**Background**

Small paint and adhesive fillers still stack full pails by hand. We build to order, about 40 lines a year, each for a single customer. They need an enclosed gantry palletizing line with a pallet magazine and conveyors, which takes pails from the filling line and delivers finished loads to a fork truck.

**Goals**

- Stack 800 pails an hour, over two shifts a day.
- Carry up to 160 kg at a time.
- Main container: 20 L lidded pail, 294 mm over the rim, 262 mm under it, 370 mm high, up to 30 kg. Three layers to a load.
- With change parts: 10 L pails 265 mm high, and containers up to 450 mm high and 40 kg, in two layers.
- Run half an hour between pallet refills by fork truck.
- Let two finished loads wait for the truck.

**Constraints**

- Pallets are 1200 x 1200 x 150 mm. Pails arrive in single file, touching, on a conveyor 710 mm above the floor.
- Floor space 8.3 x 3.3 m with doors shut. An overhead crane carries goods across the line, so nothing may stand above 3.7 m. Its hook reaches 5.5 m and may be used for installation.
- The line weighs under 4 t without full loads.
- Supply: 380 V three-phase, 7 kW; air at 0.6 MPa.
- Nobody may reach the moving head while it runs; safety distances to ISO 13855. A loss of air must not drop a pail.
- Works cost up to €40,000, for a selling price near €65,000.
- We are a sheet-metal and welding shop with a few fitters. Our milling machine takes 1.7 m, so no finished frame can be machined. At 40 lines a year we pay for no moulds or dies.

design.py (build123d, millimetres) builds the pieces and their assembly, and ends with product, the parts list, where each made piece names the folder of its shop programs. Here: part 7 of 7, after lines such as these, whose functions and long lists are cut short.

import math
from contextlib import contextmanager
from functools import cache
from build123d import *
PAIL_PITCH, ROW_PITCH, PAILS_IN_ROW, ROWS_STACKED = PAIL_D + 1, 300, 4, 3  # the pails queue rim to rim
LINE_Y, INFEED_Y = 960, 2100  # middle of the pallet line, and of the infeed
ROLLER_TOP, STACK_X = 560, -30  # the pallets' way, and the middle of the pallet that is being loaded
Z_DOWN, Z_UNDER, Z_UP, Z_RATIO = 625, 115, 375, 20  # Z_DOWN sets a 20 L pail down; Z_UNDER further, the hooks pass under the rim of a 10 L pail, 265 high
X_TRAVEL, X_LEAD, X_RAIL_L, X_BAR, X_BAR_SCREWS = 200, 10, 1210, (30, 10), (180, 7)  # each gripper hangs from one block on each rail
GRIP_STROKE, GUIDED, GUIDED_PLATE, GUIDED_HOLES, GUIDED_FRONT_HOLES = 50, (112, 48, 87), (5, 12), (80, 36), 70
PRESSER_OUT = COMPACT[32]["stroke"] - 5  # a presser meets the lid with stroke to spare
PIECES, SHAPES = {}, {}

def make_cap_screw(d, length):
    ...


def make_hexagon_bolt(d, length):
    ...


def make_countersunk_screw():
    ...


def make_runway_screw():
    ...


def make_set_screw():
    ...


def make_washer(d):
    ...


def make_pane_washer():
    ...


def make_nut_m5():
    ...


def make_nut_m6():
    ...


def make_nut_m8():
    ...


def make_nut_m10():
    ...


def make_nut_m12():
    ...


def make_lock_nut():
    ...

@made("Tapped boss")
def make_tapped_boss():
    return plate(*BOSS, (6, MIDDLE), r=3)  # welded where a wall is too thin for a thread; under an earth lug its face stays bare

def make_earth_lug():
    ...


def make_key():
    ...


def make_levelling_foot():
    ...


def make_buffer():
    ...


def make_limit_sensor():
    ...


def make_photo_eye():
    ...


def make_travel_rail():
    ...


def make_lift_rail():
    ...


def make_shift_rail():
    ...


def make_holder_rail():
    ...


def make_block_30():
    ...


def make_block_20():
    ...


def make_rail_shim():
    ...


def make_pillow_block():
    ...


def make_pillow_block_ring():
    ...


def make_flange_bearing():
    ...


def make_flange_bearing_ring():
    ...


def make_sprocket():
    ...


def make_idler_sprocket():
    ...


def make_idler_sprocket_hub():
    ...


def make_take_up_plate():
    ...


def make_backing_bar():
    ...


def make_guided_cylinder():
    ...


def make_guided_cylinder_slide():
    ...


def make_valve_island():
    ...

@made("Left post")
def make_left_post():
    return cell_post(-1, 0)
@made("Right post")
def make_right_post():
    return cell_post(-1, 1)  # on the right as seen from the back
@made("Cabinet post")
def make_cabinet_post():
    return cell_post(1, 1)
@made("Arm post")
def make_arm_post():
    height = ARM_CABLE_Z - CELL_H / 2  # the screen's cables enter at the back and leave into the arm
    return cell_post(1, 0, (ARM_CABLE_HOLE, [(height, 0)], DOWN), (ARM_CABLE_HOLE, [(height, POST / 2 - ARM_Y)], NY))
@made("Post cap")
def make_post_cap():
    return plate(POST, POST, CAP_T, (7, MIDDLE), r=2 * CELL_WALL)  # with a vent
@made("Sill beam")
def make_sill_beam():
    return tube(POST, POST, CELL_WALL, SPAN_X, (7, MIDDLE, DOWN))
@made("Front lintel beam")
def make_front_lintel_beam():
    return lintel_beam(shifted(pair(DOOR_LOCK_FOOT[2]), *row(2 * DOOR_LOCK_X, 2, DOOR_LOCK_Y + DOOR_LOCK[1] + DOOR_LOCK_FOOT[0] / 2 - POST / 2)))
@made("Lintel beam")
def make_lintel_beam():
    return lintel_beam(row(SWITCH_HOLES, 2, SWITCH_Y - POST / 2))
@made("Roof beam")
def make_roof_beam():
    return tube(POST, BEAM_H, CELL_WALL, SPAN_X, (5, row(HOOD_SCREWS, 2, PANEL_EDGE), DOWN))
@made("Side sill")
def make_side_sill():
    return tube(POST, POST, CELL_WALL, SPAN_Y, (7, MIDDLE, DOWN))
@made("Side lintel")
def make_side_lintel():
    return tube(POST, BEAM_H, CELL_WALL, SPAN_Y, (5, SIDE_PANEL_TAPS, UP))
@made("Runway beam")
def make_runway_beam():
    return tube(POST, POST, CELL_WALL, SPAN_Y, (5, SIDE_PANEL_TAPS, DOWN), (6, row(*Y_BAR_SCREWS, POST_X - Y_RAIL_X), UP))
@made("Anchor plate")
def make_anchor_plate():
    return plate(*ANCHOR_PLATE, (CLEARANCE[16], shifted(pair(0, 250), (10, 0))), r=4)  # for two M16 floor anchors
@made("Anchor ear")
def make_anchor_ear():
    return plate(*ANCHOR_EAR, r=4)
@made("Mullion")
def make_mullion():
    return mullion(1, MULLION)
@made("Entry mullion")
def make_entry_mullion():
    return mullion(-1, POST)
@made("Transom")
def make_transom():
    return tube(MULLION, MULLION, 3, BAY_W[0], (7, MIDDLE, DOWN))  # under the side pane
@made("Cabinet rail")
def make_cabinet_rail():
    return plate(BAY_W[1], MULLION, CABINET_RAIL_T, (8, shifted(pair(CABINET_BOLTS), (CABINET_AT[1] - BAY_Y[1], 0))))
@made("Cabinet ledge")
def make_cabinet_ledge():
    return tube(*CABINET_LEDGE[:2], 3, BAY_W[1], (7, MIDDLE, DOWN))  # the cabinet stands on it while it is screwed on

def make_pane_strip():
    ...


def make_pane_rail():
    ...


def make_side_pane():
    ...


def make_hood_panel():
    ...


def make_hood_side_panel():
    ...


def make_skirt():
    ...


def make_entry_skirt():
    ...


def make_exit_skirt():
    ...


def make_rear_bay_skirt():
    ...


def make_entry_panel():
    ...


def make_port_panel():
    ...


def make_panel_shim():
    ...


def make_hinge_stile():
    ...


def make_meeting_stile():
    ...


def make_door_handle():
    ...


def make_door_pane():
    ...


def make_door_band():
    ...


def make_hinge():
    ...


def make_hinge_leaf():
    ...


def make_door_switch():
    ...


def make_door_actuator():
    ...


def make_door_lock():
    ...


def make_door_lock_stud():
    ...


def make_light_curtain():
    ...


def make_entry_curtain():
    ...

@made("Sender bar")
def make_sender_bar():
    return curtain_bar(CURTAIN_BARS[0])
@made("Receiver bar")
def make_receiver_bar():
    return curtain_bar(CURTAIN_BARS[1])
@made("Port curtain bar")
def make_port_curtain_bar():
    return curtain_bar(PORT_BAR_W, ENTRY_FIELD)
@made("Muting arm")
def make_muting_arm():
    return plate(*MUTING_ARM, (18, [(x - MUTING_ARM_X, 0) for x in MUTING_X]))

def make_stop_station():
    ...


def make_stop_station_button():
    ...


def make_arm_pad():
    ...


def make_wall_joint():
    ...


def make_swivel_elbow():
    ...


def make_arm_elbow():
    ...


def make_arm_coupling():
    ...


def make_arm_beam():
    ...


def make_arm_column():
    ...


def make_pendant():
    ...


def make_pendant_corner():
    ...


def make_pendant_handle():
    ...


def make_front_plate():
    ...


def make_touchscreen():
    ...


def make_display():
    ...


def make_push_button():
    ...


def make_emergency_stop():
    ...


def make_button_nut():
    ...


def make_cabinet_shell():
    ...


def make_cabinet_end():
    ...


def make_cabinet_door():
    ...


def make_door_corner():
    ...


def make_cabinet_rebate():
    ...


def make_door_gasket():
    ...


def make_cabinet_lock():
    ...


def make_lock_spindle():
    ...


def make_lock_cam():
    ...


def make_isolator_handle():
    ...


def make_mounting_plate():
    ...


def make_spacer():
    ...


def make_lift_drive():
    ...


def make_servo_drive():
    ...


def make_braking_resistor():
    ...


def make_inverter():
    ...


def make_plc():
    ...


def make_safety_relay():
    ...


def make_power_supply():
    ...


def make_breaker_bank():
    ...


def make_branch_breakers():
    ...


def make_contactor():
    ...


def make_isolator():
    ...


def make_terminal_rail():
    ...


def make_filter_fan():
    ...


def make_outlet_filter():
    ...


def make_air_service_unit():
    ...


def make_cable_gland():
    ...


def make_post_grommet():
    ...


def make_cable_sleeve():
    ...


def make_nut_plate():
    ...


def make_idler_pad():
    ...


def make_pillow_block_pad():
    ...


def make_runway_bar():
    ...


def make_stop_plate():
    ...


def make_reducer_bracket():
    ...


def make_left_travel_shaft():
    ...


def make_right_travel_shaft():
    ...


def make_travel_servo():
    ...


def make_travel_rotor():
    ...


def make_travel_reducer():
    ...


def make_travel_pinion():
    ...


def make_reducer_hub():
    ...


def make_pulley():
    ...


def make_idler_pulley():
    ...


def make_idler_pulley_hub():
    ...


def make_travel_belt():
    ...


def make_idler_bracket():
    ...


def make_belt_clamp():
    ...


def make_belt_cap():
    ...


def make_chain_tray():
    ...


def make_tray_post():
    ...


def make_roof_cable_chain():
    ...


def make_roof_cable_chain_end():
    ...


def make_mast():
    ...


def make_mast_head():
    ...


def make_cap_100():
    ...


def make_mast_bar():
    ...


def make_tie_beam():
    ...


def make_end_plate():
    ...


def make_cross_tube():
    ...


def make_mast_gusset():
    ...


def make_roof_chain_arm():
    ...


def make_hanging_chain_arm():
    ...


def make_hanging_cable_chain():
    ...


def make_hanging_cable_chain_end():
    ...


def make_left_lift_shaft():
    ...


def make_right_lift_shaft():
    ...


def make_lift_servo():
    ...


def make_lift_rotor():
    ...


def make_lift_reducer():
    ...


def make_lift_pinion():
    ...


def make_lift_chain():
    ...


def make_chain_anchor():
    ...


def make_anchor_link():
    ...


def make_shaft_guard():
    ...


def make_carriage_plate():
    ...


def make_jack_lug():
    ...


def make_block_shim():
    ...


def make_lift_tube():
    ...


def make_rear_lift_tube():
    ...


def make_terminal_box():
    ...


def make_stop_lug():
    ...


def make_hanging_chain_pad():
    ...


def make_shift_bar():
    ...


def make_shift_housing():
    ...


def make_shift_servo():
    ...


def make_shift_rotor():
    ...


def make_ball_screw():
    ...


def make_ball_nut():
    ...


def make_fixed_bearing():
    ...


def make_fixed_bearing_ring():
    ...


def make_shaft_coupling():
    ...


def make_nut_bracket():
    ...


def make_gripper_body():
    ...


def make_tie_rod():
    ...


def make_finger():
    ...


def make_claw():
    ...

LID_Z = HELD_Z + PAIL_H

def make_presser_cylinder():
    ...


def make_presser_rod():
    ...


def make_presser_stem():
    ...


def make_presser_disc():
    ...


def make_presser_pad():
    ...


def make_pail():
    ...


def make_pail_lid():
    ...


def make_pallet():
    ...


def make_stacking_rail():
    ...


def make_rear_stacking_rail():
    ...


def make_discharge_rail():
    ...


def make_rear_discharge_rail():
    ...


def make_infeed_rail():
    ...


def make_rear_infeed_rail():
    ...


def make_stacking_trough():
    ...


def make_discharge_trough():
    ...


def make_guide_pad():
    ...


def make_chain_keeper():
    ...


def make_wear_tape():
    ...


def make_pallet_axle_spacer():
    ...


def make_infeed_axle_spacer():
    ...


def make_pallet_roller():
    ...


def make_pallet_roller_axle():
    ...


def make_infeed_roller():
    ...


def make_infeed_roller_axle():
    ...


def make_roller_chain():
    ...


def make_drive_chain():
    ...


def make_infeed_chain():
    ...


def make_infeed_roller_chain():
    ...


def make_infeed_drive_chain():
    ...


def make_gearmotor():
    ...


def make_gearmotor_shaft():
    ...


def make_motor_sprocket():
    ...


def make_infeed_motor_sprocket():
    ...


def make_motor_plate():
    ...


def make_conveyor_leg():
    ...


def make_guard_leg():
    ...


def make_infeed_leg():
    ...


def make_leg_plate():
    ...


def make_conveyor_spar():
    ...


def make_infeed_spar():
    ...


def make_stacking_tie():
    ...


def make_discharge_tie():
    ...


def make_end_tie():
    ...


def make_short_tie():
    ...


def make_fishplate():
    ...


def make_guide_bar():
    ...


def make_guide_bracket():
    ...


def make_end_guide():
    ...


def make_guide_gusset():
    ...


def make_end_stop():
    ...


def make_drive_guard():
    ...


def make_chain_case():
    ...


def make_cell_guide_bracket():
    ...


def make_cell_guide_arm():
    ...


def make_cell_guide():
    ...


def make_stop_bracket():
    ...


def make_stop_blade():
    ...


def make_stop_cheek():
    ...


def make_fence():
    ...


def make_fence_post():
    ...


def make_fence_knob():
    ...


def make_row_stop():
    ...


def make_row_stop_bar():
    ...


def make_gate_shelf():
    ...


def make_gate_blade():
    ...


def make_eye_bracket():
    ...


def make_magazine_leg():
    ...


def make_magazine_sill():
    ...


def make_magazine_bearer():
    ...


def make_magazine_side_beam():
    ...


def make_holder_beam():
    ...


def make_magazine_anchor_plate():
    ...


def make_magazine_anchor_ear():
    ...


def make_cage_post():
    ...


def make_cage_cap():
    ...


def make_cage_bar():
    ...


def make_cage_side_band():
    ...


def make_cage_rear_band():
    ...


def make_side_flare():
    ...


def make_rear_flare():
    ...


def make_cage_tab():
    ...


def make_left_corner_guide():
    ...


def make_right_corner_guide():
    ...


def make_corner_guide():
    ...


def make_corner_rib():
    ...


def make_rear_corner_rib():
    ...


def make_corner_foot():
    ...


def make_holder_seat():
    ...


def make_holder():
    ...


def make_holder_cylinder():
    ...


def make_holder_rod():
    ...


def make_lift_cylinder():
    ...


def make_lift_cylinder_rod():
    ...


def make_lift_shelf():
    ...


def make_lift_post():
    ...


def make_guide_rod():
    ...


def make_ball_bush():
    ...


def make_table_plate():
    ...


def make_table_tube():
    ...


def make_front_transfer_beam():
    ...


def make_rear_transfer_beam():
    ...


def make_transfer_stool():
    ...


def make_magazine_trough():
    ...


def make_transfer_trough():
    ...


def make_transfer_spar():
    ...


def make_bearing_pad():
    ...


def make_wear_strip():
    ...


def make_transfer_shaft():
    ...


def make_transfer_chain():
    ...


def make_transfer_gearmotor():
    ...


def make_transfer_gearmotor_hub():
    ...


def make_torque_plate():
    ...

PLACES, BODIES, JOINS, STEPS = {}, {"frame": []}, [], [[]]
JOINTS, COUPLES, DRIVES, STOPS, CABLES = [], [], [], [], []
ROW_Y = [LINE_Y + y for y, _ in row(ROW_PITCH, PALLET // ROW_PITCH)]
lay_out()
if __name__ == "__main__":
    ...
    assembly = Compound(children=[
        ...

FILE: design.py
        *[place * make_pane_strip() for place in PLACES["Pane strip"]],  # Pane strip
        *[place * make_pane_rail() for place in PLACES["Pane rail"]],  # Pane rail
        *[place * make_arm_pad() for place in PLACES["Arm pad"]],  # Arm pad
        *[place * make_idler_pad() for place in PLACES["Idler pad"]],  # Idler pad
        *[place * make_pillow_block_pad() for place in PLACES["Pillow block pad"]],  # Pillow block pad
        *[place * make_stop_plate() for place in PLACES["Stop plate"]],  # Stop plate
        *[place * make_reducer_bracket() for place in PLACES["Reducer bracket"]],  # Reducer bracket
        *[place * make_tray_post() for place in PLACES["Tray post"]],  # Tray post
        *[place * make_chain_tray() for place in PLACES["Chain tray"]],  # Chain tray
        *[place * make_earth_lug() for place in PLACES["Earth lug"]],  # Earth lug
        *[place * make_exit_skirt() for place in PLACES["Exit skirt"]],  # Exit skirt
        *[place * make_panel_shim() for place in PLACES["Panel shim"]],  # Panel shim
        *[place * make_rear_bay_skirt() for place in PLACES["Rear bay skirt"]],  # Rear bay skirt
        *[place * make_stacking_rail() for place in PLACES["Stacking rail"]],  # Stacking rail
        *[place * make_conveyor_leg() for place in PLACES["Conveyor leg"]],  # Conveyor leg
        *[place * make_conveyor_spar() for place in PLACES["Conveyor spar"]],  # Conveyor spar
        *[place * make_rear_stacking_rail() for place in PLACES["Rear stacking rail"]],  # Rear stacking rail
        *[place * make_leg_plate() for place in PLACES["Leg plate"]],  # Leg plate
        *[place * make_short_tie() for place in PLACES["Short tie"]],  # Short tie
        *[place * make_stacking_tie() for place in PLACES["Stacking tie"]],  # Stacking tie
        *[place * make_stacking_trough() for place in PLACES["Stacking trough"]],  # Stacking trough
        *[place * make_motor_plate() for place in PLACES["Motor plate"]],  # Motor plate
        *[place * make_eye_bracket() for place in PLACES["Eye bracket"]],  # Eye bracket
        *[place * make_stop_bracket() for place in PLACES["Stop bracket"]],  # Stop bracket
        *[place * make_stop_cheek() for place in PLACES["Stop cheek"]],  # Stop cheek
        *[place * make_lock_nut() for place in PLACES["Lock nut"]],  # Lock nut
        *[place * make_levelling_foot() for place in PLACES["Levelling foot"]],  # Levelling foot
        *[place * make_nut_m10() for place in PLACES["Nut M10"]],  # Nut M10
        *[place * make_gearmotor() for place in PLACES["Gearmotor"]],  # Gearmotor
        *[place * make_gearmotor_shaft() for place in PLACES["Gearmotor shaft"]],  # Gearmotor shaft
        *[place * make_motor_sprocket() for place in PLACES["Motor sprocket"]],  # Motor sprocket
        *[place * make_set_screw() for place in PLACES["Set screw"]],  # Set screw
        *[place * make_pallet_roller() for place in PLACES["Pallet roller"]],  # Pallet roller
        *[place * make_pallet_roller_axle() for place in PLACES["Pallet roller axle"]],  # Pallet roller axle
        *[place * make_drive_chain() for place in PLACES["Drive chain"]],  # Drive chain
        *[place * make_roller_chain() for place in PLACES["Roller chain"]],  # Roller chain
        *[place * make_photo_eye() for place in PLACES["Photo-eye"]],  # Photo-eye
        *[place * make_guided_cylinder() for place in PLACES["Guided cylinder"]],  # Guided cylinder
        *[place * make_guided_cylinder_slide() for place in PLACES["Guided cylinder slide"]],  # Guided cylinder slide
        *[place * make_stop_blade() for place in PLACES["Stop blade"]],  # Stop blade
        *[place * make_cell_guide_bracket() for place in PLACES["Cell guide bracket"]],  # Cell guide bracket
        *[place * make_cell_guide() for place in PLACES["Cell guide"]],  # Cell guide
        *[place * make_cell_guide_arm() for place in PLACES["Cell guide arm"]],  # Cell guide arm
        *[place * make_infeed_rail() for place in PLACES["Infeed rail"]],  # Infeed rail
        *[place * make_infeed_leg() for place in PLACES["Infeed leg"]],  # Infeed leg
        *[place * make_infeed_spar() for place in PLACES["Infeed spar"]],  # Infeed spar
        *[place * make_rear_infeed_rail() for place in PLACES["Rear infeed rail"]],  # Rear infeed rail
        *[place * make_guide_pad() for place in PLACES["Guide pad"]],  # Guide pad
        *[place * make_chain_keeper() for place in PLACES["Chain keeper"]],  # Chain keeper
        *[place * make_gate_shelf() for place in PLACES["Gate shelf"]],  # Gate shelf
        *[place * make_gate_blade() for place in PLACES["Gate blade"]],  # Gate blade
        *[place * make_infeed_motor_sprocket() for place in PLACES["Infeed motor sprocket"]],  # Infeed motor sprocket
        *[place * make_wear_tape() for place in PLACES["Wear tape"]],  # Wear tape
        *[place * make_infeed_roller() for place in PLACES["Infeed roller"]],  # Infeed roller
        *[place * make_infeed_roller_axle() for place in PLACES["Infeed roller axle"]],  # Infeed roller axle
        *[place * make_infeed_drive_chain() for place in PLACES["Infeed drive chain"]],  # Infeed drive chain
        *[place * make_infeed_chain() for place in PLACES["Infeed chain"]],  # Infeed chain
        *[place * make_infeed_roller_chain() for place in PLACES["Infeed roller chain"]],  # Infeed roller chain
        *[place * make_fence() for place in PLACES["Fence"]],  # Fence
        *[place * make_fence_post() for place in PLACES["Fence post"]],  # Fence post
        *[place * make_fence_knob() for place in PLACES["Fence knob"]],  # Fence knob
        *[place * make_row_stop() for place in PLACES["Row stop"]],  # Row stop
        *[place * make_row_stop_bar() for place in PLACES["Row stop bar"]],  # Row stop bar
        *[place * make_nut_m8() for place in PLACES["Nut M8"]],  # Nut M8
        *[place * make_light_curtain() for place in PLACES["Curtain sender"]],  # Curtain sender
        *[place * make_light_curtain() for place in PLACES["Curtain receiver"]],  # Curtain receiver
        *[place * make_entry_curtain() for place in PLACES["Entry sender"]],  # Entry sender
        *[place * make_entry_curtain() for place in PLACES["Entry receiver"]],  # Entry receiver
        *[place * make_stop_station() for place in PLACES["Stop station"]],  # Stop station
        *[place * make_stop_station_button() for place in PLACES["Stop station button"]],  # Stop station button
        *[place * make_entry_skirt() for place in PLACES["Entry skirt"]],  # Entry skirt
        *[place * make_entry_panel() for place in PLACES["Entry panel"]],  # Entry panel
        *[place * make_port_panel() for place in PLACES["Port panel"]],  # Port panel
        *[place * make_side_pane() for place in PLACES["Side pane"]],  # Side pane
        *[place * make_pane_washer() for place in PLACES["Pane washer"]],  # Pane washer
        *[place * make_rail_shim() for place in PLACES["Rail shim"]],  # Rail shim
        *[place * make_runway_bar() for place in PLACES["Runway bar"]],  # Runway bar
        *[place * make_runway_screw() for place in PLACES["Runway screw"]],  # Runway screw
        *[place * make_travel_rail() for place in PLACES["Travel rail"]],  # Travel rail
        *[place * make_block_30() for place in PLACES["Block 30"]],  # Block 30
        *[place * make_travel_reducer() for place in PLACES["Travel reducer"]],  # Travel reducer
        *[place * make_travel_pinion() for place in PLACES["Travel pinion"]],  # Travel pinion
        *[place * make_reducer_hub() for place in PLACES["Travel reducer hub"]],  # Travel reducer hub
        *[place * make_left_travel_shaft() for place in PLACES["Left travel shaft"]],  # Left travel shaft
        *[place * make_key() for place in PLACES["Key"]],  # Key
        *[place * make_right_travel_shaft() for place in PLACES["Right travel shaft"]],  # Right travel shaft
        *[place * make_travel_servo() for place in PLACES["Travel servo"]],  # Travel servo
        *[place * make_travel_rotor() for place in PLACES["Travel rotor"]],  # Travel rotor
        *[place * make_pillow_block() for place in PLACES["Pillow block"]],  # Pillow block
        *[place * make_pillow_block_ring() for place in PLACES["Pillow block ring"]],  # Pillow block ring
        *[place * make_pulley() for place in PLACES["Pulley"]],  # Pulley
        *[place * make_idler_bracket() for place in PLACES["Idler bracket"]],  # Idler bracket
        *[place * make_idler_pulley() for place in PLACES["Idler pulley"]],  # Idler pulley
        *[place * make_idler_pulley_hub() for place in PLACES["Idler pulley hub"]],  # Idler pulley hub
        *[place * make_nut_m12() for place in PLACES["Nut M12"]],  # Nut M12
        *[place * make_buffer() for place in PLACES["Buffer"]],  # Buffer
        *[place * make_limit_sensor() for place in PLACES["Limit sensor"]],  # Limit sensor
        *[place * make_tie_beam() for place in PLACES["Tie beam"]],  # Tie beam
        *[place * make_mast() for place in PLACES["Mast"]],  # Mast
        *[place * make_backing_bar() for place in PLACES["Backing bar"]],  # Backing bar
        *[place * make_mast_head() for place in PLACES["Mast head"]],  # Mast head
        *[place * make_cap_100() for place in PLACES["Mast cap"]],  # Mast cap
        *[place * make_mast_bar() for place in PLACES["Mast bar"]],  # Mast bar
        *[place * make_end_plate() for place in PLACES["End plate"]],  # End plate
        *[place * make_mast_gusset() for place in PLACES["Mast gusset"]],  # Mast gusset
        *[place * make_cross_tube() for place in PLACES["Cross tube"]],  # Cross tube
        *[place * make_roof_chain_arm() for place in PLACES["Roof chain arm"]],  # Roof chain arm
        *[place * make_hanging_chain_arm() for place in PLACES["Hanging chain arm"]],  # Hanging chain arm
        *[place * make_lift_rail() for place in PLACES["Lift rail"]],  # Lift rail
        *[place * make_take_up_plate() for place in PLACES["Take-up plate"]],  # Take-up plate
        *[place * make_idler_sprocket() for place in PLACES["Idler sprocket"]],  # Idler sprocket
        *[place * make_idler_sprocket_hub() for place in PLACES["Idler sprocket hub"]],  # Idler sprocket hub
        *[place * make_lift_reducer() for place in PLACES["Lift reducer"]],  # Lift reducer
        *[place * make_lift_pinion() for place in PLACES["Lift pinion"]],  # Lift pinion
        *[place * make_reducer_hub() for place in PLACES["Lift reducer hub"]],  # Lift reducer hub
        *[place * make_left_lift_shaft() for place in PLACES["Left lift shaft"]],  # Left lift shaft
        *[place * make_right_lift_shaft() for place in PLACES["Right lift shaft"]],  # Right lift shaft
        *[place * make_lift_servo() for place in PLACES["Lift servo"]],  # Lift servo
        *[place * make_lift_rotor() for place in PLACES["Lift rotor"]],  # Lift rotor
        *[place * make_sprocket() for place in PLACES["Sprocket"]],  # Sprocket
        *[place * make_shaft_guard() for place in PLACES["Shaft guard"]],  # Shaft guard
        *[place * make_chain_anchor() for place in PLACES["Chain anchor"]],  # Chain anchor
        *[place * make_lift_chain() for place in PLACES["Lift chain"]],  # Lift chain
        *[place * make_anchor_link() for place in PLACES["Anchor link"]],  # Anchor link
        *[place * make_carriage_plate() for place in PLACES["Carriage plate"]],  # Carriage plate
        *[place * make_lift_tube() for place in PLACES["Lift tube"]],  # Lift tube
        *[place * make_rear_lift_tube() for place in PLACES["Rear lift tube"]],  # Rear lift tube
        *[place * make_stop_lug() for place in PLACES["Stop lug"]],  # Stop lug
        *[place * make_jack_lug() for place in PLACES["Jack lug"]],  # Jack lug
        *[place * make_shift_bar() for place in PLACES["Shift bar"]],  # Shift bar
        *[place * make_shift_housing() for place in PLACES["Shift housing"]],  # Shift housing
        *[place * make_terminal_box() for place in PLACES["Terminal box"]],  # Terminal box
        *[place * make_hanging_chain_pad() for place in PLACES["Hanging chain pad"]],  # Hanging chain pad
        *[place * make_shift_rail() for place in PLACES["Shift rail"]],  # Shift rail
        *[place * make_block_20() for place in PLACES["Block 20"]],  # Block 20
        *[place * make_gripper_body() for place in PLACES["Gripper body"]],  # Gripper body
        *[place * make_tie_rod() for place in PLACES["Tie rod"]],  # Tie rod
        *[place * make_presser_cylinder() for place in PLACES["Presser cylinder"]],  # Presser cylinder
        *[place * make_presser_rod() for place in PLACES["Presser rod"]],  # Presser rod
        *[place * make_presser_stem() for place in PLACES["Presser stem"]],  # Presser stem
        *[place * make_presser_disc() for place in PLACES["Presser disc"]],  # Presser disc
        *[place * make_countersunk_screw() for place in PLACES["Countersunk screw"]],  # Countersunk screw
        *[place * make_presser_pad() for place in PLACES["Presser pad"]],  # Presser pad
        *[place * make_finger() for place in PLACES["Finger"]],  # Finger
        *[place * make_claw() for place in PLACES["Claw"]],  # Claw
        *[place * make_valve_island() for place in PLACES["Valve island"]],  # Valve island
        *[place * make_nut_bracket() for place in PLACES["Nut bracket"]],  # Nut bracket
        *[place * make_ball_screw() for place in PLACES["Ball screw"]],  # Ball screw
        *[place * make_ball_nut() for place in PLACES["Ball nut"]],  # Ball nut
        *[place * make_fixed_bearing() for place in PLACES["Fixed bearing"]],  # Fixed bearing
        *[place * make_fixed_bearing_ring() for place in PLACES["Fixed bearing ring"]],  # Fixed bearing ring
        *[place * make_shaft_coupling() for place in PLACES["Shaft coupling"]],  # Shaft coupling
        *[place * make_shift_servo() for place in PLACES["Shift servo"]],  # Shift servo
        *[place * make_shift_rotor() for place in PLACES["Shift rotor"]],  # Shift rotor
        *[place * make_block_shim() for place in PLACES["Block shim"]],  # Block shim
        *[place * make_hanging_cable_chain() for place in PLACES["Hanging cable chain"]],  # Hanging cable chain
        *[place * make_hanging_cable_chain_end() for place in PLACES["Hanging cable chain end"]],  # Hanging cable chain end
        *[place * make_belt_clamp() for place in PLACES["Belt clamp"]],  # Belt clamp
        *[place * make_travel_belt() for place in PLACES["Travel belt"]],  # Travel belt
        *[place * make_belt_cap() for place in PLACES["Belt cap"]],  # Belt cap
        *[place * make_nut_m6() for place in PLACES["Nut M6"]],  # Nut M6
        *[place * make_roof_cable_chain() for place in PLACES["Roof cable chain"]],  # Roof cable chain
        *[place * make_roof_cable_chain_end() for place in PLACES["Roof cable chain end"]],  # Roof cable chain end
        *[place * make_nut_m5() for place in PLACES["Nut M5"]],  # Nut M5
        *[place * make_hood_panel() for place in PLACES["Hood panel"]],  # Hood panel
        *[place * make_skirt() for place in PLACES["Skirt"]],  # Skirt
        *[place * make_hood_side_panel() for place in PLACES["Hood side panel"]],  # Hood side panel
        *[place * make_discharge_rail() for place in PLACES["Discharge rail"]],  # Discharge rail
        *[place * make_rear_discharge_rail() for place in PLACES["Rear discharge rail"]],  # Rear discharge rail
        *[place * make_discharge_tie() for place in PLACES["Discharge tie"]],  # Discharge tie
        *[place * make_discharge_trough() for place in PLACES["Discharge trough"]],  # Discharge trough
        *[place * make_chain_case() for place in PLACES["Chain case"]],  # Chain case
        *[place * make_guide_bar() for place in PLACES["Guide bar"]],  # Guide bar
        *[place * make_guide_bracket() for place in PLACES["Guide bracket"]],  # Guide bracket
        *[place * make_fishplate() for place in PLACES["Fishplate"]],  # Fishplate
        *[place * make_guard_leg() for place in PLACES["Guard leg"]],  # Guard leg
        *[place * make_end_tie() for place in PLACES["End tie"]],  # End tie
        *[place * make_gearmotor() for place in PLACES["End gearmotor"]],  # End gearmotor
        *[place * make_end_guide() for place in PLACES["End guide"]],  # End guide
        *[place * make_guide_gusset() for place in PLACES["Guide gusset"]],  # Guide gusset
        *[place * make_end_stop() for place in PLACES["End stop"]],  # End stop

        *[place * make_drive_guard() for place in PLACES["Drive guard"]],  # Drive guard
        *[place * make_magazine_sill() for place in PLACES["Magazine sill"]],  # Magazine sill
        *[place * make_magazine_bearer() for place in PLACES["Magazine bearer"]],  # Magazine bearer
        *[place * make_magazine_leg() for place in PLACES["Magazine leg"]],  # Magazine leg
        *[place * make_cap_100() for place in PLACES["Magazine cap"]],  # Magazine cap
        *[place * make_magazine_anchor_plate() for place in PLACES["Magazine anchor plate"]],  # Magazine anchor plate
        *[place * make_magazine_anchor_ear() for place in PLACES["Magazine anchor ear"]],  # Magazine anchor ear
        *[place * make_transfer_stool() for place in PLACES["Shelf stool"]],  # Shelf stool
        *[place * make_lift_shelf() for place in PLACES["Lift shelf"]],  # Lift shelf
        *[place * make_transfer_stool() for place in PLACES["Transfer stool"]],  # Transfer stool
        *[place * make_front_transfer_beam() for place in PLACES["Front transfer beam"]],  # Front transfer beam
        *[place * make_rear_transfer_beam() for place in PLACES["Rear transfer beam"]],  # Rear transfer beam
        *[place * make_transfer_spar() for place in PLACES["Transfer spar"]],  # Transfer spar
        *[place * make_torque_plate() for place in PLACES["Torque plate"]],  # Torque plate
        *[place * make_bearing_pad() for place in PLACES["Bearing pad"]],  # Bearing pad
        *[place * make_magazine_trough() for place in PLACES["Magazine trough"]],  # Magazine trough
        *[place * make_transfer_trough() for place in PLACES["Transfer trough"]],  # Transfer trough
        *[place * make_magazine_side_beam() for place in PLACES["Magazine side beam"]],  # Magazine side beam
        *[place * make_holder_beam() for place in PLACES["Holder beam"]],  # Holder beam
        *[place * make_holder_seat() for place in PLACES["Holder seat"]],  # Holder seat
        *[place * make_cage_post() for place in PLACES["Cage post"]],  # Cage post
        *[place * make_cage_cap() for place in PLACES["Cage cap"]],  # Cage cap
        *[place * make_cage_bar() for place in PLACES["Cage bar"]],  # Cage bar
        *[place * make_cage_side_band() for place in PLACES["Cage side band"]],  # Cage side band
        *[place * make_cage_rear_band() for place in PLACES["Cage rear band"]],  # Cage rear band
        *[place * make_side_flare() for place in PLACES["Side flare"]],  # Side flare
        *[place * make_rear_flare() for place in PLACES["Rear flare"]],  # Rear flare
        *[place * make_cage_tab() for place in PLACES["Cage tab"]],  # Cage tab
        *[place * make_valve_island() for place in PLACES["Magazine valve island"]],  # Magazine valve island
        *[place * make_transfer_gearmotor() for place in PLACES["Transfer gearmotor"]],  # Transfer gearmotor
        *[place * make_transfer_gearmotor_hub() for place in PLACES["Transfer gearmotor hub"]],  # Transfer gearmotor hub
        *[place * make_transfer_shaft() for place in PLACES["Transfer shaft"]],  # Transfer shaft
        *[place * make_flange_bearing() for place in PLACES["Flange bearing"]],  # Flange bearing
        *[place * make_flange_bearing_ring() for place in PLACES["Flange bearing ring"]],  # Flange bearing ring
        *[place * make_wear_strip() for place in PLACES["Wear strip"]],  # Wear strip
        *[place * make_transfer_chain() for place in PLACES["Transfer chain"]],  # Transfer chain
        *[place * make_lift_cylinder() for place in PLACES["Lift cylinder"]],  # Lift cylinder
        *[place * make_lift_cylinder_rod() for place in PLACES["Lift cylinder rod"]],  # Lift cylinder rod
        *[place * make_ball_bush() for place in PLACES["Ball bush"]],  # Ball bush
        *[place * make_lift_post() for place in PLACES["Lift post"]],  # Lift post
        *[place * make_guide_rod() for place in PLACES["Guide rod"]],  # Guide rod
        *[place * make_table_plate() for place in PLACES["Table plate"]],  # Table plate
        *[place * make_table_tube() for place in PLACES["Table tube"]],  # Table tube
        *[place * make_holder_cylinder() for place in PLACES["Holder cylinder"]],  # Holder cylinder
        *[place * make_holder_rod() for place in PLACES["Holder rod"]],  # Holder rod
        *[place * make_holder_rail() for place in PLACES["Holder rail"]],  # Holder rail
        *[place * make_holder() for place in PLACES["Holder"]],  # Holder
        *[place * make_left_corner_guide() for place in PLACES["Left corner guide"]],  # Left corner guide
        *[place * make_right_corner_guide() for place in PLACES["Right corner guide"]],  # Right corner guide
        *[place * make_corner_guide() for place in PLACES["Corner guide"]],  # Corner guide
        *[place * make_corner_foot() for place in PLACES["Corner foot"]],  # Corner foot
        *[place * make_corner_rib() for place in PLACES["Corner rib"]],  # Corner rib
        *[place * make_rear_corner_rib() for place in PLACES["Rear corner rib"]],  # Rear corner rib
        *[place * make_cabinet_shell() for place in PLACES["Cabinet shell"]],  # Cabinet shell
        *[place * make_nut_plate() for place in PLACES["Nut plate"]],  # Nut plate
        *[place * make_spacer() for place in PLACES["Spacer"]],  # Spacer
        *[place * make_cabinet_rebate() for place in PLACES["Cabinet rebate"]],  # Cabinet rebate
        *[place * make_cabinet_end() for place in PLACES["Cabinet end"]],  # Cabinet end
        *[place * make_door_gasket() for place in PLACES["Door gasket"]],  # Door gasket
        *[place * make_cable_gland() for place in PLACES["Cable gland"]],  # Cable gland
        *[place * make_outlet_filter() for place in PLACES["Outlet filter"]],  # Outlet filter
        *[place * make_filter_fan() for place in PLACES["Filter fan"]],  # Filter fan
        *[place * make_air_service_unit() for place in PLACES["Air service unit"]],  # Air service unit
        *[place * make_mounting_plate() for place in PLACES["Mounting plate"]],  # Mounting plate
        *[place * make_lift_drive() for place in PLACES["Lift drive"]],  # Lift drive
        *[place * make_servo_drive() for place in PLACES["Servo drive"]],  # Servo drive
        *[place * make_braking_resistor() for place in PLACES["Braking resistor"]],  # Braking resistor
        *[place * make_inverter() for place in PLACES["Inverter"]],  # Inverter
        *[place * make_plc() for place in PLACES["PLC"]],  # PLC
        *[place * make_safety_relay() for place in PLACES["Safety relay"]],  # Safety relay
        *[place * make_power_supply() for place in PLACES["Power supply"]],  # Power supply
        *[place * make_breaker_bank() for place in PLACES["Breaker bank"]],  # Breaker bank
        *[place * make_contactor() for place in PLACES["Contactor"]],  # Contactor
        *[place * make_isolator() for place in PLACES["Isolator"]],  # Isolator
        *[place * make_terminal_rail() for place in PLACES["Terminal rail"]],  # Terminal rail
        *[place * make_branch_breakers() for place in PLACES["Branch breakers"]],  # Branch breakers
        *[place * make_cabinet_door() for place in PLACES["Cabinet door"]],  # Cabinet door
        *[place * make_door_corner() for place in PLACES["Door corner"]],  # Door corner
        *[place * make_cabinet_lock() for place in PLACES["Cabinet lock"]],  # Cabinet lock
        *[place * make_lock_spindle() for place in PLACES["Lock spindle"]],  # Lock spindle
        *[place * make_isolator_handle() for place in PLACES["Isolator handle"]],  # Isolator handle
        *[place * make_button_nut() for place in PLACES["Button nut"]],  # Button nut
        *[place * make_lock_cam() for place in PLACES["Lock cam"]],  # Lock cam
        *[place * make_hinge() for place in PLACES["Hinge"]],  # Hinge
        *[place * make_hinge_leaf() for place in PLACES["Hinge leaf"]],  # Hinge leaf
        *[place * make_post_grommet() for place in PLACES["Post grommet"]],  # Post grommet
        *[place * make_cable_sleeve() for place in PLACES["Cable sleeve"]],  # Cable sleeve
        *[place * make_wall_joint() for place in PLACES["Wall joint"]],  # Wall joint
        *[place * make_swivel_elbow() for place in PLACES["Swivel elbow"]],  # Swivel elbow
        *[place * make_arm_beam() for place in PLACES["Arm beam"]],  # Arm beam
        *[place * make_arm_elbow() for place in PLACES["Arm elbow"]],  # Arm elbow
        *[place * make_arm_column() for place in PLACES["Arm column"]],  # Arm column
        *[place * make_pendant() for place in PLACES["Pendant"]],  # Pendant
        *[place * make_pendant_corner() for place in PLACES["Pendant corner"]],  # Pendant corner
        *[place * make_pendant_handle() for place in PLACES["Pendant handle"]],  # Pendant handle
        *[place * make_arm_coupling() for place in PLACES["Arm coupling"]],  # Arm coupling
        *[place * make_front_plate() for place in PLACES["Front plate"]],  # Front plate
        *[place * make_touchscreen() for place in PLACES["Touchscreen"]],  # Touchscreen
        *[place * make_display() for place in PLACES["Display"]],  # Display
        *[place * make_push_button() for place in PLACES["Start button"]],  # Start button
        *[place * make_push_button() for place in PLACES["Stop button"]],  # Stop button
        *[place * make_emergency_stop() for place in PLACES["Emergency stop"]],  # Emergency stop
        *[place * make_door_lock() for place in PLACES["Door lock"]],  # Door lock
        *[place * make_door_lock_stud() for place in PLACES["Door lock stud"]],  # Door lock stud
        *[place * make_door_switch() for place in PLACES["Door switch"]],  # Door switch
        *[place * make_door_pane() for place in PLACES["Door pane"]],  # Door pane
        *[place * make_hinge_stile() for place in PLACES["Hinge stile"]],  # Hinge stile
        *[place * make_meeting_stile() for place in PLACES["Meeting stile"]],  # Meeting stile
        *[place * make_door_handle() for place in PLACES["Door handle"]],  # Door handle
        *[place * make_door_band() for place in PLACES["Door band"]],  # Door band
        *[place * make_door_actuator() for place in PLACES["Door actuator"]],  # Door actuator
        *[place * make_hinge_stile() for place in PLACES["Rear hinge stile"]],  # Rear hinge stile
        *[place * make_meeting_stile() for place in PLACES["Rear meeting stile"]],  # Rear meeting stile
        *[place * make_door_handle() for place in PLACES["Rear door handle"]],  # Rear door handle
        *[place * make_pallet() for place in PLACES["Pallet"]],  # Pallet
        *[place * make_pail() for place in PLACES["Pail"]],  # Pail
        *[place * make_pail_lid() for place in PLACES["Pail lid"]],  # Pail lid
        *[place * make_cap_screw(4, 8) for place in PLACES["Cap screw M4x8"]],  # Cap screw M4x8
        *[place * make_cap_screw(4, 10) for place in PLACES["Cap screw M4x10"]],  # Cap screw M4x10
        *[place * make_cap_screw(4, 20) for place in PLACES["Cap screw M4x20"]],  # Cap screw M4x20
        *[place * make_cap_screw(5, 8) for place in PLACES["Cap screw M5x8"]],  # Cap screw M5x8
        *[place * make_cap_screw(5, 10) for place in PLACES["Cap screw M5x10"]],  # Cap screw M5x10
        *[place * make_cap_screw(5, 12) for place in PLACES["Cap screw M5x12"]],  # Cap screw M5x12
        *[place * make_cap_screw(5, 14) for place in PLACES["Cap screw M5x14"]],  # Cap screw M5x14
        *[place * make_cap_screw(5, 16) for place in PLACES["Cap screw M5x16"]],  # Cap screw M5x16
        *[place * make_cap_screw(5, 20) for place in PLACES["Cap screw M5x20"]],  # Cap screw M5x20
        *[place * make_cap_screw(5, 25) for place in PLACES["Cap screw M5x25"]],  # Cap screw M5x25
        *[place * make_cap_screw(5, 30) for place in PLACES["Cap screw M5x30"]],  # Cap screw M5x30
        *[place * make_cap_screw(5, 45) for place in PLACES["Cap screw M5x45"]],  # Cap screw M5x45
        *[place * make_cap_screw(5, 80) for place in PLACES["Cap screw M5x80"]],  # Cap screw M5x80
        *[place * make_cap_screw(6, 10) for place in PLACES["Cap screw M6x10"]],  # Cap screw M6x10
        *[place * make_cap_screw(6, 12) for place in PLACES["Cap screw M6x12"]],  # Cap screw M6x12
        *[place * make_cap_screw(6, 16) for place in PLACES["Cap screw M6x16"]],  # Cap screw M6x16
        *[place * make_cap_screw(6, 20) for place in PLACES["Cap screw M6x20"]],  # Cap screw M6x20
        *[place * make_cap_screw(6, 25) for place in PLACES["Cap screw M6x25"]],  # Cap screw M6x25
        *[place * make_cap_screw(6, 55) for place in PLACES["Cap screw M6x55"]],  # Cap screw M6x55
        *[place * make_cap_screw(6, 130) for place in PLACES["Cap screw M6x130"]],  # Cap screw M6x130
        *[place * make_cap_screw(8, 12) for place in PLACES["Cap screw M8x12"]],  # Cap screw M8x12
        *[place * make_cap_screw(8, 16) for place in PLACES["Cap screw M8x16"]],  # Cap screw M8x16
        *[place * make_cap_screw(8, 20) for place in PLACES["Cap screw M8x20"]],  # Cap screw M8x20
        *[place * make_cap_screw(8, 25) for place in PLACES["Cap screw M8x25"]],  # Cap screw M8x25
        *[place * make_cap_screw(8, 30) for place in PLACES["Cap screw M8x30"]],  # Cap screw M8x30
        *[place * make_cap_screw(8, 35) for place in PLACES["Cap screw M8x35"]],  # Cap screw M8x35
        *[place * make_cap_screw(8, 40) for place in PLACES["Cap screw M8x40"]],  # Cap screw M8x40
        *[place * make_cap_screw(10, 25) for place in PLACES["Cap screw M10x25"]],  # Cap screw M10x25
        *[place * make_cap_screw(12, 30) for place in PLACES["Cap screw M12x30"]],  # Cap screw M12x30
        *[place * make_cap_screw(12, 35) for place in PLACES["Cap screw M12x35"]],  # Cap screw M12x35
        *[place * make_cap_screw(12, 40) for place in PLACES["Cap screw M12x40"]],  # Cap screw M12x40
        *[place * make_cap_screw(12, 65) for place in PLACES["Cap screw M12x65"]],  # Cap screw M12x65
        *[place * make_cap_screw(14, 30) for place in PLACES["Cap screw M14x30"]],  # Cap screw M14x30
        *[place * make_cap_screw(14, 35) for place in PLACES["Cap screw M14x35"]],  # Cap screw M14x35
        *[place * make_hexagon_bolt(8, 20) for place in PLACES["Hexagon bolt M8x20"]],  # Hexagon bolt M8x20
        *[place * make_hexagon_bolt(8, 35) for place in PLACES["Hexagon bolt M8x35"]],  # Hexagon bolt M8x35
        *[place * make_hexagon_bolt(10, 20) for place in PLACES["Hexagon bolt M10x20"]],  # Hexagon bolt M10x20
        *[place * make_hexagon_bolt(10, 35) for place in PLACES["Hexagon bolt M10x35"]],  # Hexagon bolt M10x35
        *[place * make_hexagon_bolt(10, 60) for place in PLACES["Hexagon bolt M10x60"]],  # Hexagon bolt M10x60
        *[place * make_washer(6) for place in PLACES["Washer M6"]],  # Washer M6
        *[place * make_washer(8) for place in PLACES["Washer M8"]],  # Washer M8
        *[place * make_pallet_axle_spacer() for place in PLACES["Pallet axle spacer"]],  # Pallet axle spacer
        *[place * make_infeed_axle_spacer() for place in PLACES["Infeed axle spacer"]],  # Infeed axle spacer
        *[place * make_washer(14) for place in PLACES["Washer M14"]],  # Washer M14
    ])

    PAILS = range(1, PAILS_IN_ROW + 1)
    RELEASE = {**{f"presser {k}": PRESSER_OUT for k in PAILS}, **{f"{end} finger {k}": GRIP_STROKE for k in PAILS for end in ("front", "rear")}}
    running = lambda seconds: {name: 200 * seconds for name in ("infeed", "discharge", "end")}
    product = {
        "name": "Enclosed gantry palletizer for pails, with pallet magazine and conveyors",
        "yearly": 40,

        "pieces": {name: PIECES[name] for name in PLACES},
        "bodies": BODIES, "joins": JOINS, "joints": JOINTS, "stops": STOPS, "couples": COUPLES,
        "drives": DRIVES,
        "stands": False, "mounted": [f"{piece}-{k + 1}" for piece in ("Anchor plate", "Magazine anchor plate") for k in range(len(PLACES[piece]))],  # on M16 floor anchors
        "tools": [{"on": "Gripper body-2", "at": [0, INFEED_Y, LID_Z], "payload_kg": 160}],
        # Supply: 3 x 380 V, 25 A (5 x 4 mm2) -> isolator -> residual-current and C25 breakers -> two safety contactors in series -> a breaker for each drive (lift C16, the others C6).
        #   Earth: the terminal rail's bar -> cabinet, its door, the cell's frame and each motor; from the gear motors on to their conveyors and the magazine.
        #   24 V, 10 A from the power supply (C4 breaker, four fuses): PLC, safety relay, contactor coils, screen, sensors, valves, fan, brakes and door locks.
        #   Air at 0.6 MPa -> service unit with dump valve -> 10 mm hoses to the valve islands on the head and in the magazine.
        # Z: lift drive (12 A, 30 A peak; brake output 24 V 1 A; braking resistor) -> 4 x 2.5 + 2 x 0.75 mm2 and an encoder cable, through the roof chain.
        # Y: servo drive 2 (3.5 A, 10 A peak; brake output 24 V 0.5 A) -> 4 x 1 + 2 x 0.5 mm2 and an encoder cable, along the rear roof beam.
        # X: servo drive 1 (3.5 A, 10 A peak) -> 4 x 1 mm2 and an encoder cable, through the roof chain and the hanging chain.
        # Five gear motors (1.6 A at most): one inverter each (2.2 A), all on one RS-485 bus from the PLC -> 4 x 1 mm2, screened, in the troughs.
        # Fingers, pressers, holders, pallet stop and pail gate: 5/2 valves; table: 5/3 valves. Each island is on a bus cable from the PLC, which also reads the reed switches.
        # Eight limit sensors -> PLC inputs (the encoders are absolute); 3 x 0.34 mm2 each.
        # Screen, start and stop button: one cable with Ethernet and 24 V, through the arm; the emergency stop has its own beside it.
        # Three emergency stops, the rear door switch, the two front door locks in series, three light curtains and the two muting eyes -> safety relay. It lets a pallet out only after both eyes have seen its pails.
        #   Stop category 1: the relay at once has the servo drives brake at their peak torque, and dumps the air; after 0.2 s it takes STO away, which drops the brakes of Y and Z, and opens both contactors.
        #   Springs keep the front doors locked. The locks' 24 V release passes the mirror contacts of both contactors, and an output of the PLC that comes on a second later.
        "cables": CABLES,
        "order": STEPS[0],
        # The head brings the fourth row from the infeed, sets it on the pallet, lets go and rises; behind it the gate opens for the next row.
        "show": [{"move": {"Y": (ROW_Y[-1] - INFEED_Y) / 2, "X": -X_TRAVEL / 2, "Z": 150, **running(1.2)}, "seconds": 1.2},
                 {"move": {"Y": ROW_Y[-1] - INFEED_Y, "X": STACK_X, "Z": 0, "pail gate": -GRIP_STROKE, **running(2.4)}, "seconds": 1.2},
                 {"move": {"Z": -Z_DOWN, **running(4)}, "seconds": 1.6},
                 {"move": {**RELEASE, **running(4.6)}, "seconds": 0.6},
                 {"move": {"Z": 0, **{f"pail {k}": -Z_DOWN for k in PAILS}, **running(6.2)}, "seconds": 1.6}],
        "spec": {"grams": 3040000, "volts": 380, "watts": 7000},
    }
